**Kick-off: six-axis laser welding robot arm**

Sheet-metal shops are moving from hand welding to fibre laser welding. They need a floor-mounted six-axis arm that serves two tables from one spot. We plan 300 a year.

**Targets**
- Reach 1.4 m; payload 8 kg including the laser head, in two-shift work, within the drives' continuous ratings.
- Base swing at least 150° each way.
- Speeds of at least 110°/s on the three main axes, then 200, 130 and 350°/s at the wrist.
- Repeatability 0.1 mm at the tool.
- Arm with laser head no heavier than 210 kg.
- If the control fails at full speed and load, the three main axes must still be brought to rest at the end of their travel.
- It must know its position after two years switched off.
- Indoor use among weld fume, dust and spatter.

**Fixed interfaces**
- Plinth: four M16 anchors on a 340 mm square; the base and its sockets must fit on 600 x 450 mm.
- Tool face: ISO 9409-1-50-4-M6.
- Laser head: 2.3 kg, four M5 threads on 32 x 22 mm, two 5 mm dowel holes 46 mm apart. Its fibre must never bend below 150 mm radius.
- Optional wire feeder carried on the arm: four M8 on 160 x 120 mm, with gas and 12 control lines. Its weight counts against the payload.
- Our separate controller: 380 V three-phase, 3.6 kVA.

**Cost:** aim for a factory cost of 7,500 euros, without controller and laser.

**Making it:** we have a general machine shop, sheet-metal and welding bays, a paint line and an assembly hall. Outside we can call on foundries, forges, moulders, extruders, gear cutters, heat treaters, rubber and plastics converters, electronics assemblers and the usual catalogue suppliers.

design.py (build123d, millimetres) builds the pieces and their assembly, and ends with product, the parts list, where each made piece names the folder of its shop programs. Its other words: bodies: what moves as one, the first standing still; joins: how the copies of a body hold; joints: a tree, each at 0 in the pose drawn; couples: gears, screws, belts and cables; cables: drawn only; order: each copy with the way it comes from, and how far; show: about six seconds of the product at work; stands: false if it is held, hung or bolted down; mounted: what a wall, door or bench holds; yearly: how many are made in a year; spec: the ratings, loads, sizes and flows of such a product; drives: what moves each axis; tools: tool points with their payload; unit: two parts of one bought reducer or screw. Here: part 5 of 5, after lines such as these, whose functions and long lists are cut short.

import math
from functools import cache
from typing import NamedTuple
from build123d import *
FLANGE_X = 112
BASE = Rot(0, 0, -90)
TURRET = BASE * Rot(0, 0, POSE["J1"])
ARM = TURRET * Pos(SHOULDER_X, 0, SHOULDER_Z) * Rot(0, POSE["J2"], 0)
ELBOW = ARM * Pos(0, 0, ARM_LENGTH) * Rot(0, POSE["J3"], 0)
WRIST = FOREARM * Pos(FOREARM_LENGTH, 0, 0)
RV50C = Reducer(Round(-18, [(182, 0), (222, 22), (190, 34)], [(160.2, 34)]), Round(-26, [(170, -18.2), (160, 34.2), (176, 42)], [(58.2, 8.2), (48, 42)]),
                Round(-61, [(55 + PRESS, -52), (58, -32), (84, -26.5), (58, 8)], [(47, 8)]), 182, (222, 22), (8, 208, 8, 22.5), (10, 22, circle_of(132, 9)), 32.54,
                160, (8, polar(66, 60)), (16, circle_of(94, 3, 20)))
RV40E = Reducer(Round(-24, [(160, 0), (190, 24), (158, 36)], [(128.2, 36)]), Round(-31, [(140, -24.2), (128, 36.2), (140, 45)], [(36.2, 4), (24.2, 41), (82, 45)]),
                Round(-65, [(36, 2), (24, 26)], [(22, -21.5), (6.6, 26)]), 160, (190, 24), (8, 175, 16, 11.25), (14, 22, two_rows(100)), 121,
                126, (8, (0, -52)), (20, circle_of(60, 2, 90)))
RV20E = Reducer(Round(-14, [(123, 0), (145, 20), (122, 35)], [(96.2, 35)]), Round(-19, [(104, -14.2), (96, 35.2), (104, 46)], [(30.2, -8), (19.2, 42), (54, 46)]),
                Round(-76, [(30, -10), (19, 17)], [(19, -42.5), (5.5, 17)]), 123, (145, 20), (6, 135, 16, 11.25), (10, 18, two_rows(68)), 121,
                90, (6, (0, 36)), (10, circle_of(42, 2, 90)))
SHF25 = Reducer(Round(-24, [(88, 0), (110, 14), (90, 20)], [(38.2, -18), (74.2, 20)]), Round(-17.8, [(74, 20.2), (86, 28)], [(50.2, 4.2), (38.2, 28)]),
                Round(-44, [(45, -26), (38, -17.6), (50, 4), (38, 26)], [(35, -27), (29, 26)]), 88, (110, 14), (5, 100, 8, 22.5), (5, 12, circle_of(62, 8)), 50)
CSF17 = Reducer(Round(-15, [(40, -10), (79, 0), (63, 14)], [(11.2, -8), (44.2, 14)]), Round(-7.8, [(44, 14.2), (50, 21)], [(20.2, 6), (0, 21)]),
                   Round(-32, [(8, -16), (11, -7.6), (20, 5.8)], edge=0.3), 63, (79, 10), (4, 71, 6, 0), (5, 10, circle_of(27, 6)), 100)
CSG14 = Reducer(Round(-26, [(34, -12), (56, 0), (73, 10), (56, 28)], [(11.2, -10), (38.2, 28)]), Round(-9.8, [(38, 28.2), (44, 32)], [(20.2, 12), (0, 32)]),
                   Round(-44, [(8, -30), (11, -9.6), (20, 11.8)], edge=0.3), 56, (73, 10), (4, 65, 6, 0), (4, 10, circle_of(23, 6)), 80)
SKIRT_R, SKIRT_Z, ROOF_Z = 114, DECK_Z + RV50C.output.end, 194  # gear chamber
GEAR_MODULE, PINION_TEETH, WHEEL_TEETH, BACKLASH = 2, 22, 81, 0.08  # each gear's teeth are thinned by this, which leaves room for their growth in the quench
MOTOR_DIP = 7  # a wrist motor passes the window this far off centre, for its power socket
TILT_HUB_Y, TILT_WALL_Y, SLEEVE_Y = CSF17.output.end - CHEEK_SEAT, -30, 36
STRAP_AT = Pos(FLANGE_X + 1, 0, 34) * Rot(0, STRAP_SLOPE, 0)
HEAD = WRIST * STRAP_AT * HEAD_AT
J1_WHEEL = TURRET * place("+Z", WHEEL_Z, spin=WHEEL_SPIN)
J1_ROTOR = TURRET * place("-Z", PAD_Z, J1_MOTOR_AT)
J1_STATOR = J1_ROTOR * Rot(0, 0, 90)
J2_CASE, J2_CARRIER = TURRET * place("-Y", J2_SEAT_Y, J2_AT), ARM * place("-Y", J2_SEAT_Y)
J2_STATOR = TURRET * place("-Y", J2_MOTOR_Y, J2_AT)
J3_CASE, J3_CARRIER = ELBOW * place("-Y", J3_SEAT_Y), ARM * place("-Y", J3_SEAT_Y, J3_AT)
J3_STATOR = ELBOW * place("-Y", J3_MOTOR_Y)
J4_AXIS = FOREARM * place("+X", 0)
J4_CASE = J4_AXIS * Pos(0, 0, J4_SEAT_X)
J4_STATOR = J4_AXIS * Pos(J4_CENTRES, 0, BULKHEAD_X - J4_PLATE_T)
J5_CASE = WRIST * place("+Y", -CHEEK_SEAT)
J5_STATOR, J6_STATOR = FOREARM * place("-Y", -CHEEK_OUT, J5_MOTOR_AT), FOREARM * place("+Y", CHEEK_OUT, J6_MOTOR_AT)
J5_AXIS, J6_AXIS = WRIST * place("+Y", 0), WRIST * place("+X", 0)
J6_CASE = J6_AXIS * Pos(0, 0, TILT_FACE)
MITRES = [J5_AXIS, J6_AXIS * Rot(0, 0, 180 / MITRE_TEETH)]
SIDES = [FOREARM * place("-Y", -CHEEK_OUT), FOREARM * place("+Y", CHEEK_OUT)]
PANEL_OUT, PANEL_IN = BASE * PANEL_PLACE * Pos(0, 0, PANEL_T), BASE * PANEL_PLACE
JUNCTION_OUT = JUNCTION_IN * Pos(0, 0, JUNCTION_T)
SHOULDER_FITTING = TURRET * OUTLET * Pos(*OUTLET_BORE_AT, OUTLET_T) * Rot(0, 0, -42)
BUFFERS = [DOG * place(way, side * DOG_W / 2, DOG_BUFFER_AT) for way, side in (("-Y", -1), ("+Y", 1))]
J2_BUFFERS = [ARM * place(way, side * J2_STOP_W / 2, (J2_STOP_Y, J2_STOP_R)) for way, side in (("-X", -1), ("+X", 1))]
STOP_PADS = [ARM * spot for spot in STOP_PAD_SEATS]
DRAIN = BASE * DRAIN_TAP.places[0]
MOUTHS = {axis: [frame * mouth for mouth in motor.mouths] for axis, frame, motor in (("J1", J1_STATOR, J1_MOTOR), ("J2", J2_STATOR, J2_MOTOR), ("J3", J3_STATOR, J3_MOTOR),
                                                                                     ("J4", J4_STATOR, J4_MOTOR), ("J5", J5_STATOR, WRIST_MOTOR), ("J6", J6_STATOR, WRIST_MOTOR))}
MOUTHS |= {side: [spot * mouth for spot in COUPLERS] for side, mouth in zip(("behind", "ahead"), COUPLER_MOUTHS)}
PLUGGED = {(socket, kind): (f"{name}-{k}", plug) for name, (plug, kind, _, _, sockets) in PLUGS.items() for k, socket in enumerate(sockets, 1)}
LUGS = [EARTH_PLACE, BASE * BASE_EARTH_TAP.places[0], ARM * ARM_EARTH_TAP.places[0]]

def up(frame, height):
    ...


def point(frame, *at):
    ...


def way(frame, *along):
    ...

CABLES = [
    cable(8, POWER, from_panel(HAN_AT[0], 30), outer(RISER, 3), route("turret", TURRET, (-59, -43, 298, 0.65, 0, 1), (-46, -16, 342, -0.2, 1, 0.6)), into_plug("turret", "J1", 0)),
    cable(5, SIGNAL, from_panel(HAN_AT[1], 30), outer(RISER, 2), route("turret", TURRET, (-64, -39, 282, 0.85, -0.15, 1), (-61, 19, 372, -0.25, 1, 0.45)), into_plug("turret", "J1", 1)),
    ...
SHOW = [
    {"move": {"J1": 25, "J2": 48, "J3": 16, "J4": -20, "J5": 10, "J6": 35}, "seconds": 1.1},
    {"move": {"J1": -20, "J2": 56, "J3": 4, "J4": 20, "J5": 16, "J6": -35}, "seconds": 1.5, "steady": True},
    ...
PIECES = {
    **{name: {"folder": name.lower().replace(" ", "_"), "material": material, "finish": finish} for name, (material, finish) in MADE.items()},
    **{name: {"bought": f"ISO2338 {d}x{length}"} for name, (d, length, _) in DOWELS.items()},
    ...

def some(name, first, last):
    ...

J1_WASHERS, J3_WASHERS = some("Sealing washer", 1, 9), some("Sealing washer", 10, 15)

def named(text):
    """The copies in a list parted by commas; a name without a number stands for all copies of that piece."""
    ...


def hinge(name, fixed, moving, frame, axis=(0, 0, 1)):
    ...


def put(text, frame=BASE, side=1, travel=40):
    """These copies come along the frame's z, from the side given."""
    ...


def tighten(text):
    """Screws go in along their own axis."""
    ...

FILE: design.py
def group(name, first, *steps):
    return {"group": name, "steps": [{"put": named(first)}, *steps]}


def motor_parts(axis, copy=1):
    return ", ".join(f"{axis} {part}-{copy}" for part in ("stator", "brake", "encoder", "rotor"))


def plugs_at(*sockets):
    return ", ".join(PLUGGED[socket, kind][0] for socket in sockets for kind in (0, 1))


def plug_in(socket):
    return [put(PLUGGED[socket, kind][0], mouth, 1, 12) for kind, mouth in enumerate(MOUTHS[socket])]


def buffer_steps(name, places, first_screw):
    return [step for k, spot in enumerate(places) for step in (put(f"{name}-{k + 1}", spot, 1, 10), tighten(f"Buffer screw-{first_screw + k}"))]


def striker_steps(copy):
    return [put(f"Stop pad-{copy}", STOP_PADS[copy - 1], 1, 20), put(f"Stop striker-{copy}", STOP_PADS[copy - 1], 1, 20), tighten(some("Striker screw", 2 * copy - 1, 2 * copy))]


def disc_steps(axis, plug):
    return [group(f"{axis} disc", f"{axis} hub disc", put(f"{axis} disc O-ring", J2_CASE, -1, 10), put(f"Grease plug-{plug}", J2_CASE, 1, 12)), put(f"@{axis} disc", J2_CASE, 1, 70)]


def earth_steps(copy, screw, travel=10):
    return [put(f"Earth lug-{copy}", LUGS[copy - 1], 1, travel), put(f"Lock washer-{copy}", LUGS[copy - 1], 1, travel), tighten(screw)]


def wrist_drive_steps(axis, copy, frame):
    """The motor is plugged on the bench and slid in; the belt goes on over the two bare pulleys, and their washers follow it."""
    first, second = 2 * copy - 1, 2 * copy
    return [group(f"{axis} motor", motor_parts("Wrist", copy), put(f"Wrist motor plate-{copy}", frame), tighten(f"{axis} motor screw"), *plug_in(axis)),
            {"put": [f"@{axis} motor"], "path": [way(frame, 0, -MOTOR_DIP, 0), way(frame, 0, 0, 110)]}, put(some("Wrist pulley", first, second), frame, 1, 20), put(f"{axis} belt", frame, 1, 20),
            put(some("Wrist pulley washer", first, second), frame, 1, 10), tighten(some("Pulley screw", first, second)), tighten(f"{axis} plate screw")]


def port_steps(copy, frame):
    return [put(f"User socket-{copy}, Gas coupling-{copy}", frame, 1, 15), put(f"Coupling nut-{copy}", frame, -1, 12), tighten(some("User socket screw", 4 * copy - 3, 4 * copy))]


ORDER = [
    {"put": ["Base-1"]},
    group("J1 gearing", "J1 reducer case, J1 reducer carrier, J1 centre gear", put("J1 wheel", BASE), tighten("J1 wheel screw"), put("J1 bearing inner, J1 bearing outer", BASE), put("J1 case O-ring", BASE, 1, 70)),
    group("turret", "Turret", put("J1 seal", BASE, -1, 80), put("@J1 gearing", BASE, -1, 70), tighten("J1 case screw"), put("Dog dowel", BASE, -1, 12), put("Stop dog", BASE, -1), tighten("Dog screw"), *buffer_steps("Buffer", BUFFERS, 1)),
    put("Stop block"), tighten("Stop block screw"), *earth_steps(2, "Bond screw-1"), put("Drain fitting", DRAIN, 1, 12),
    {"put": ["Conduit holder-3"], "path": [way(BASE, 0, 0, 30), way(BASE, -110, 0, 0)]}, tighten("Harness holder screw"),
    put("Carrier dowel-1, J1 face O-ring", BASE, 1, 110), put("@turret", BASE, 1, 110), put(J1_WASHERS, BASE, -1), tighten("J1 carrier screw"),
    group("J1 tube", "J1 cable tube", put("J1 tube O-ring", BASE, 1, 150)), put("@J1 tube", BASE, -1, 150), tighten("J1 tube screw"),

    put("Grease plug-1", BASE, 1, 12), put("J1 liner-1", BASE, -1, 80), {"put": ["J1 liner-2"], "path": [way(TURRET, 0, 0, 80), way(TURRET, -20, 90, 0), way(TURRET, 0, 0, 300)]},
    put("J1 cable clamp"), tighten("J1 clamp screw"),
    group("J1 motor", motor_parts("J1"), put("Motor O-ring-1", J1_STATOR, 1, 50), put("J1 pinion", J1_STATOR), put("Pinion washer", J1_STATOR), tighten("J1 pinion screw")),
    put("@J1 motor", BASE, 1, 230), tighten("J1 motor screw"), *plug_in("J1"), put("Lifting eye"),
    group("J2 reducer", "J2 reducer case, J2 reducer carrier", put("J2 case O-ring", J2_CASE, -1)),
    put("@J2 reducer", J2_CASE, 1, 140), tighten("J2 case screw"),
    group("conduit plate", "Conduit plate", put("Shoulder conduit elbow", SHOULDER_FITTING, 1, 15), put("Conduit nut-1", SHOULDER_FITTING, -1, 12)),
    put("@conduit plate", SHOULDER_FITTING, 1, 15), tighten("Conduit plate screw"),
    group("lower arm", "Lower arm", put("Conduit holder-1", J2_CASE, 1, 70), {"put": ["Conduit holder-2"], "path": [way(ARM, 0, 0, 30), way(ARM, 0, -70, 0)]}, tighten("Holder screw"),
          *earth_steps(3, "Bond screw-2"), *buffer_steps("J2 buffer", J2_BUFFERS, 3), *striker_steps(1), *striker_steps(2), put("Carrier dowel-2, J3 dowel, J2 face O-ring, J3 face O-ring", J2_CASE, -1)),
    put("@lower arm", J2_CASE, 1, 130), *disc_steps("J2", 6), put("J2 sealing washer", J2_CASE, 1, 70), tighten("J2 hub screw"),
    group("J2 motor", motor_parts("J2"), put("Motor O-ring-2", J2_STATOR, 1, 60), put("J2 input gear", J2_STATOR, 1, 50), tighten("J2 gear screw")),
    put("Grease plug-2, Grease plug-3", J2_CASE, -1, 12), put("@J2 motor", J2_CASE, -1, 110), tighten("J2 motor screw"), *plug_in("J2"),
    group("J3 reducer", "J3 reducer case, J3 reducer carrier", put("J3 case O-ring", J3_CASE, -1)),
    group("elbow", "Elbow housing", put("@J3 reducer", J3_CASE, 1, 70), tighten("J3 case screw"), put("Stop bush", J3_CASE), tighten("Stop bush screw"), put("Bulkhead dowel", J4_AXIS, -1, 12),
          put("Grease plug-4, Grease plug-5, Cable gland-1, Cable gland-2, Fibre guide", J3_CASE, -1, 12)),
    put("@elbow", J3_CASE, -1, 80), *disc_steps("J3", 7), put(J3_WASHERS, J3_CASE, 1, 60), tighten("J3 hub screw"),
    group("J3 motor", motor_parts("J3"), put("J3 motor O-ring", J3_STATOR, 1, 50), put("J3 input gear", J3_STATOR), tighten("J3 gear screw")),
    put("@J3 motor", J3_CASE, -1, 120), tighten("J3 motor screw"), *plug_in("J3"),
    put("J4 reducer case, J4 reducer output, J4 wave generator", J4_AXIS, 1, 80), tighten("J4 case screw"),
    group("J4 shaft", "J4 drive shaft", put("J4 bearing inner, J4 bearing outer", J4_AXIS, -1), put("J4 shaft key", J4_AXIS * Rot(0, 90, 0), 1, 10)),
    group("J4 drive", "J4 bulkhead", put("@J4 shaft", J4_AXIS), put("J4 shaft pulley", J4_AXIS, -1), put("J4 circlip", J4_AXIS, -1, 20), put("J4 guard", J4_AXIS, 1, 165), tighten("Guard screw"),
          put("Power coupler, Encoder coupler", J4_AXIS, -1, 22), *plug_in("ahead")),
    put("@J4 drive", J4_AXIS, -1, 200), tighten("Bulkhead screw"),
    group("neck", "J4 neck", put("J4 cable tube", J4_AXIS, -1), put("J4 dust seal", J4_AXIS, -1, 280), put("Neck dowel", J4_AXIS, 1, 12)), put("@neck", J4_AXIS, 1, 280), tighten("Neck screw"),
    # J4's motor goes in from behind with the belt on its pulley, and is drawn aside to tension it. For a new belt, these steps are undone under the rear cover; the loom stays in the arm
    group("J4 motor", motor_parts("J4"), put("J4 motor plate", J4_AXIS), tighten("J4 motor screw"), put("J4 motor pulley", J4_AXIS), put("J4 belt", J4_AXIS), put("J4 pulley washer", J4_AXIS),
          tighten("J4 pulley screw")),
    put("@J4 motor", J4_AXIS, -1, 50), tighten("J4 plate screw"), put("J4 tube bush", J4_AXIS, -1, 12), tighten("Tube bush screw"), *plug_in("behind"), *plug_in("J4"),
    put("J4 clamp standoff", J4_AXIS, 1, 10), put("J4 cable clamp", J4_AXIS, 1, 10), tighten("J4 clamp screw"), put("Forearm", J4_AXIS), tighten("Forearm screw"),
    put("Tilt body", J6_AXIS, 1, 110), put("Grease plug-8", WRIST, -1, 12),
    put("J5 reducer case, J5 reducer output, J5 wave generator", J5_AXIS, -1), tighten("J5 case screw"), tighten("J5 hub screw"),
    group("bevel cartridge", "Bevel sleeve", put("Shaft bearing inner-1, Shaft bearing outer-1", J5_AXIS, -1), put("Shaft bearing inner-2, Shaft bearing outer-2", J5_AXIS), put("Cross shaft", J5_AXIS, -1, 70),
          put("Cross shaft key", J5_AXIS * Rot(0, 90, 0), 1, 10), put("Mitre gear-1", J5_AXIS, -1), put("Mitre set screw-1", MITRES[0] * Rot(0, 90, 0), 1, 10)),
    put("@bevel cartridge", J5_AXIS, 1, 70), tighten("Sleeve screw"),
    group("cup", "Bearing cup", put("J5 bearing inner, J5 bearing outer", J5_AXIS, -1)), put("@cup", J5_AXIS, 1, 50), tighten("Bearing cup screw"),
    group("J6 gearing", "J6 reducer case, J6 reducer output, J6 wave generator", put("Mitre gear-2", J6_AXIS, -1), put("Mitre set screw-2", MITRES[1] * Rot(0, 90, 0), 1, 10)),
    put("@J6 gearing", J6_AXIS, 1, 50), tighten("J6 case screw"),
    group("cap", "Wrist cap", put("J6 seal", J6_AXIS)), put("@cap", J6_AXIS), tighten("Cap screw"), put("Tool flange", J6_AXIS), tighten("Flange screw"), put("Tool dowel", J6_AXIS),
    *wrist_drive_steps("J5", 1, J5_STATOR), *wrist_drive_steps("J6", 2, J6_STATOR),
    group("connector plate", "Connector plate", put("Power socket, Encoder socket", PANEL_OUT), tighten("Socket screw"), *port_steps(1, PANEL_OUT), put("Drain coupling", PANEL_OUT, 1, 15),
          put("Coupling nut-3", PANEL_OUT, -1, 12), *earth_steps(1, "Earth screw"), put("Standoff", PANEL_OUT, -1), put("Battery board", PANEL_OUT, -1), tighten("Board screw"),
          put("Battery holder", PANEL_OUT, 1, 50), tighten("Battery screw")),
    put("@connector plate", PANEL_OUT, 1, 50), tighten("Connector plate screw"), put("Encoder cell", PANEL_OUT, 1, 60), put("Battery cap", PANEL_OUT, 1, 12),
    put("Cable box cover", J2_CASE), tighten("Cable cover screw"),
    group("junction plate", "Junction plate", *port_steps(2, JUNCTION_OUT), put("Conduit flange", JUNCTION_OUT, 1, 15), tighten("Conduit flange screw")),
    put("@junction plate", JUNCTION_OUT), tighten("Junction screw"), put("Elbow conduit elbow", JUNCTION_OUT, 1, 15), put("Elbow rear cover", J4_AXIS, -1, 130), tighten("Rear cover screw"),
    put("Side gasket-1", SIDES[0]), put("Side cover-1", SIDES[0]), tighten("J5 cover screw"), put("Side gasket-2", SIDES[1]), put("Side cover-2", SIDES[1]), tighten("J6 cover screw"),
    put("Feeder shelf", ELBOW), tighten("Shelf screw"), put("Tool adapter", J6_AXIS), tighten("Adapter screw"),
    group("bracket", "Head bracket", put("Bracket dowel, Diamond pin-1", WRIST * STRAP_AT, -1, 12), put("Head dowel, Diamond pin-2", HEAD, 1, 12)), put("@bracket", WRIST * STRAP_AT), tighten("Bracket screw"),
    put("Laser head, Head band, Head port, Focus ring, Protective window, Head cover screw", HEAD), tighten("Head screw"),
]
J1_STAGE = WHEEL_TEETH / PINION_TEETH

product = {
    "name": "Six-axis laser welding robot, 1.4 m reach, 8 kg payload",
    "yearly": 300,
    "pieces": PIECES,
    "bodies": {
        "base": ["Base-1"],
        "turret": named("Turret, J1 reducer case, J1 case O-ring, J1 case screw, J1 bearing outer, J1 seal, J1 stator, J1 brake, J1 encoder, J1 motor screw, Motor O-ring-1, Motor O-ring-2, "
                        "Grease plug-1, Grease plug-2, Grease plug-3, Lifting eye, J1 cable clamp, J1 clamp screw, Stop dog, Dog dowel, Dog screw, Buffer-1, Buffer-2, Buffer screw-1, Buffer screw-2, "
                        "Cable box cover, Cable cover screw, Conduit plate, Conduit plate screw, Shoulder conduit elbow, Conduit nut-1, "
                        f"J2 reducer case, J2 case O-ring, J2 case screw, J2 stator, J2 brake, J2 encoder, J2 motor screw, {plugs_at('J1', 'J2')}"),
        "lower arm": named("Lower arm, J2 reducer carrier, J2 face O-ring, Carrier dowel-2, J2 sealing washer, J2 hub screw, J3 reducer carrier, J3 face O-ring, J3 dowel, J3 hub screw, "
                           f"{J3_WASHERS}, Grease plug-6, Grease plug-7, J2 buffer-1, J2 buffer-2, Buffer screw-3, Buffer screw-4, Earth lug-3, Lock washer-3, Bond screw-2, "
                           "Conduit holder-1, Conduit holder-2, Holder screw, J2 hub disc, J3 hub disc, J2 disc O-ring, J3 disc O-ring, Stop pad-1, Stop pad-2, Stop striker-1, Stop striker-2, Striker screw"),
        "elbow": named("Elbow housing, J3 reducer case, J3 case O-ring, J3 case screw, J3 stator, J3 brake, J3 encoder, J3 motor O-ring, J3 motor screw, Grease plug-4, Grease plug-5, "
                       f"Stop bush, Stop bush screw, Junction plate, Junction screw, User socket-2, {some('User socket screw', 5, 8)}, Gas coupling-2, Coupling nut-2, "
                       "Elbow conduit elbow, Conduit flange, Conduit flange screw, Cable gland-1, Cable gland-2, Fibre guide, Feeder shelf, Shelf screw, Elbow rear cover, Rear cover screw, J4 reducer case, "
                       "J4 case screw, J4 bulkhead, Bulkhead dowel, Bulkhead screw, J4 bearing outer, J4 motor plate, J4 plate screw, J4 stator, J4 brake, J4 encoder, J4 motor screw, J4 belt, "
                       f"J4 guard, Guard screw, J4 tube bush, Tube bush screw, Power coupler, Encoder coupler, {plugs_at('J3', 'J4', 'behind', 'ahead')}"),
        "forearm": named("Forearm, Forearm screw, J4 neck, Neck dowel, Neck screw, J4 reducer output, J4 dust seal, J4 cable tube, J4 clamp standoff, J4 cable clamp, J4 clamp screw, Side gasket-1, Side gasket-2, "
                         "Side cover-1, Side cover-2, J5 cover screw, J6 cover screw, Wrist motor plate-1, Wrist motor plate-2, J5 plate screw, J6 plate screw, Wrist stator-1, Wrist stator-2, "
                         f"Wrist brake-1, Wrist brake-2, Wrist encoder-1, Wrist encoder-2, {plugs_at('J5', 'J6')}, "
                         "J5 motor screw, J6 motor screw, J5 belt, J6 belt, J5 reducer case, J5 case screw, Bearing cup, Bearing cup screw, J5 bearing outer"),
        "wrist": named("Tilt body, Grease plug-8, J5 reducer output, J5 hub screw, Bevel sleeve, Sleeve screw, J5 bearing inner, Shaft bearing outer-1, Shaft bearing outer-2, J6 reducer case, "
                       "J6 case screw, Wrist cap, Cap screw, J6 seal"),
        "flange": named("Tool flange, J6 reducer output, Flange screw, Tool dowel, Tool adapter, Adapter screw, Head bracket, Bracket screw, Laser head, Head band, Head port, Focus ring, "
                        "Protective window, Head cover screw, Head screw, Bracket dowel, Head dowel, Diamond pin"),
        "J1 input": named("J1 centre gear, J1 wheel, J1 wheel screw, J1 bearing inner"),
        "J1 rotor": named("J1 rotor, J1 pinion, Pinion washer, J1 pinion screw"),
        "J2 rotor": named("J2 rotor, J2 input gear, J2 gear screw"),
        "J3 rotor": named("J3 rotor, J3 input gear, J3 gear screw"),
        "J4 input": named("J4 wave generator, J4 drive shaft, J4 shaft key, J4 shaft pulley, J4 circlip, J4 bearing inner"),
        "J4 rotor": named("J4 rotor, J4 motor pulley, J4 pulley washer, J4 pulley screw"),
        "J5 rotor": named("Wrist rotor-1, Wrist pulley-1, Wrist pulley washer-1, Pulley screw-1"),
        "J5 input": named("J5 wave generator, Wrist pulley-2, Wrist pulley washer-2, Pulley screw-2"),
        "J6 rotor": named("Wrist rotor-2, Wrist pulley-3, Wrist pulley washer-3, Pulley screw-3"),
        "cross shaft": named("Cross shaft, Cross shaft key, Shaft bearing inner-1, Shaft bearing inner-2, Mitre gear-1, Mitre set screw-1, Wrist pulley-4, Wrist pulley washer-4, Pulley screw-4"),
        "J6 input": named("J6 wave generator, Mitre gear-2, Mitre set screw-2"),
    },
    "joins": [[*named(pair), "press"] for pair in ("J1 bearing inner, J1 centre gear", "J1 seal, Turret", "J4 bearing outer, J4 bulkhead",
                                                    "J4 bearing inner, J4 drive shaft", "J4 dust seal, J4 neck", "J5 bearing outer, Bearing cup", "J5 bearing inner, Bevel sleeve",
                                                    "Shaft bearing outer-1, Bevel sleeve", "Shaft bearing outer-2, Bevel sleeve", "J6 seal, Wrist cap",
                                                    "Carrier dowel-1, Base", "Carrier dowel-2, Lower arm", "J3 dowel, Lower arm", "Dog dowel-1, Turret", "Dog dowel-2, Turret",
                                                    "Bulkhead dowel-1, Elbow housing", "Bulkhead dowel-2, Elbow housing", "Neck dowel, J4 neck", "Tool dowel, Tool flange",
                                                    "J1 liner-1, J1 cable tube", "J1 liner-2, J1 cable tube",
                                                    *(f"{pin}, Head bracket" for pin in named("Bracket dowel, Head dowel, Diamond pin")))]
    + [[*named("J4 cable tube, J4 neck"), "glue"]],  # retaining compound
    # The ranges are the bare arm's. Besides these, the controller keeps the links clear of each other:
    #   shelf on    J3 from -112; with the arm leaning back, from -104 (J2 -30), -75 (J2 -60) and -45 (J2 -85). The limit moves with J2, so no fixed stop can hold it
    #   head on     J5 within 110 each way, and J4 + J6 within 180, so that the fibre keeps its radius of 150
    #   J4 rolled   J3 to 80, where the side covers come near the shoulder
    "joints": [
        hinge("J1", "base", "turret", up(TURRET, SKIRT_Z)), hinge("J2", "turret", "lower arm", J2_CASE, (0, 0, -1)), hinge("J3", "lower arm", "elbow", J3_CASE, (0, 0, -1)),
        hinge("J4", "elbow", "forearm", J4_CASE), hinge("J5", "forearm", "wrist", J5_AXIS), hinge("J6", "wrist", "flange", J6_CASE),
        hinge("J1 input", "turret", "J1 input", J1_WHEEL), hinge("J1 rotor", "turret", "J1 rotor", J1_ROTOR, (0, 0, -1)),
        hinge("J2 rotor", "turret", "J2 rotor", J2_STATOR, (0, 0, -1)), hinge("J3 rotor", "elbow", "J3 rotor", J3_STATOR, (0, 0, -1)),
        hinge("J4 input", "elbow", "J4 input", J4_CASE), hinge("J4 rotor", "elbow", "J4 rotor", J4_STATOR),
        hinge("J5 input", "forearm", "J5 input", J5_CASE), hinge("J5 rotor", "forearm", "J5 rotor", J5_STATOR, (0, 0, -1)),
        hinge("J6 input", "wrist", "J6 input", J6_CASE), hinge("cross shaft", "wrist", "cross shaft", up(J5_AXIS, SLEEVE_Y)), hinge("J6 rotor", "forearm", "J6 rotor", J6_STATOR),
    ],
    "couples": [
        {"follows": "J1 input", "drive": "J1", "ratio": -RV50C.ratio, "between": named("J1 centre gear, J1 reducer carrier"), "unit": True},
        {"follows": "J1 rotor", "drive": "J1 input", "ratio": -J1_STAGE, "between": named("J1 pinion, J1 wheel")},
        {"follows": "J2 rotor", "drive": "J2", "ratio": RV40E.ratio, "between": named("J2 input gear, J2 reducer carrier"), "unit": True},
        {"follows": "J3 rotor", "drive": "J3", "ratio": -RV20E.ratio, "between": named("J3 input gear, J3 reducer carrier"), "unit": True},
        {"follows": "J4 input", "drive": "J4", "ratio": -SHF25.ratio, "between": named("J4 wave generator, J4 reducer output"), "unit": True},
        {"follows": "J4 rotor", "drive": "J4 input", "between": named("J4 motor pulley, J4 shaft pulley"), "belt": "J4 belt-1"},
        {"follows": "J5 input", "drive": "J5", "ratio": -CSF17.ratio, "between": named("J5 wave generator, J5 reducer output"), "unit": True},
        {"follows": "J5 rotor", "drive": "J5 input", "between": named("Wrist pulley-1, Wrist pulley-2"), "belt": "J5 belt-1"},
        {"follows": "J6 input", "drive": "J6", "ratio": -CSG14.ratio, "between": named("J6 wave generator, J6 reducer output"), "unit": True},
        {"follows": "cross shaft", "drive": "J6 input", "ratio": -1, "between": named("Mitre gear-1, Mitre gear-2")},
        {"follows": "J6 rotor", "drive": "cross shaft", "between": named("Wrist pulley-3, Wrist pulley-4"), "belt": "J6 belt-1"},  # J5's own angle adds to this
    ],
    "drives": [  # the motor's torque through the gearing at 75 to 80%, or the reducer's rating where that is less
        {"joint": "J1", "by": named("J1 stator, J1 rotor"), "rated": 440, "peak": 1225, "speed": 130, "brake": True},
        {"joint": "J2", "by": named("J2 stator, J2 rotor"), "rated": 412, "peak": 1029, "speed": 130, "brake": True},  # the reducer's life rating; 8 kg at full stretch ask 414, and the motor gives 690
        {"joint": "J3", "by": named("J3 stator, J3 rotor"), "rated": 167, "peak": 412, "speed": 130, "brake": True},
        {"joint": "J4", "by": named("J4 stator, J4 rotor"), "rated": 38, "peak": 98, "speed": 225, "brake": True},
        {"joint": "J5", "by": named("Wrist stator-1, Wrist rotor-1"), "rated": 24, "peak": 54, "speed": 145, "brake": True},
        {"joint": "J6", "by": named("Wrist stator-2, Wrist rotor-2"), "rated": 10, "peak": 30, "speed": 400, "brake": True, "with": "J5"},
    ],
    "tools": [{"on": "Tool flange-1", "at": point(WRIST, FLANGE_X, 0, 0), "payload_kg": 8}],  # the head and its bracket are 3.3 kg of this, and a feeder on the shelf counts by a third
    "cables": CABLES,
    "order": ORDER,
    "show": SHOW,
    "stands": False,
    "mounted": ["Base-1"],
    "spec": {"grams": 187000,
             "volts": 380, "watts": 3600, "mates": [["Base-1", "holes 340"], ["Tool flange-1", "PCD 50"]]},
}
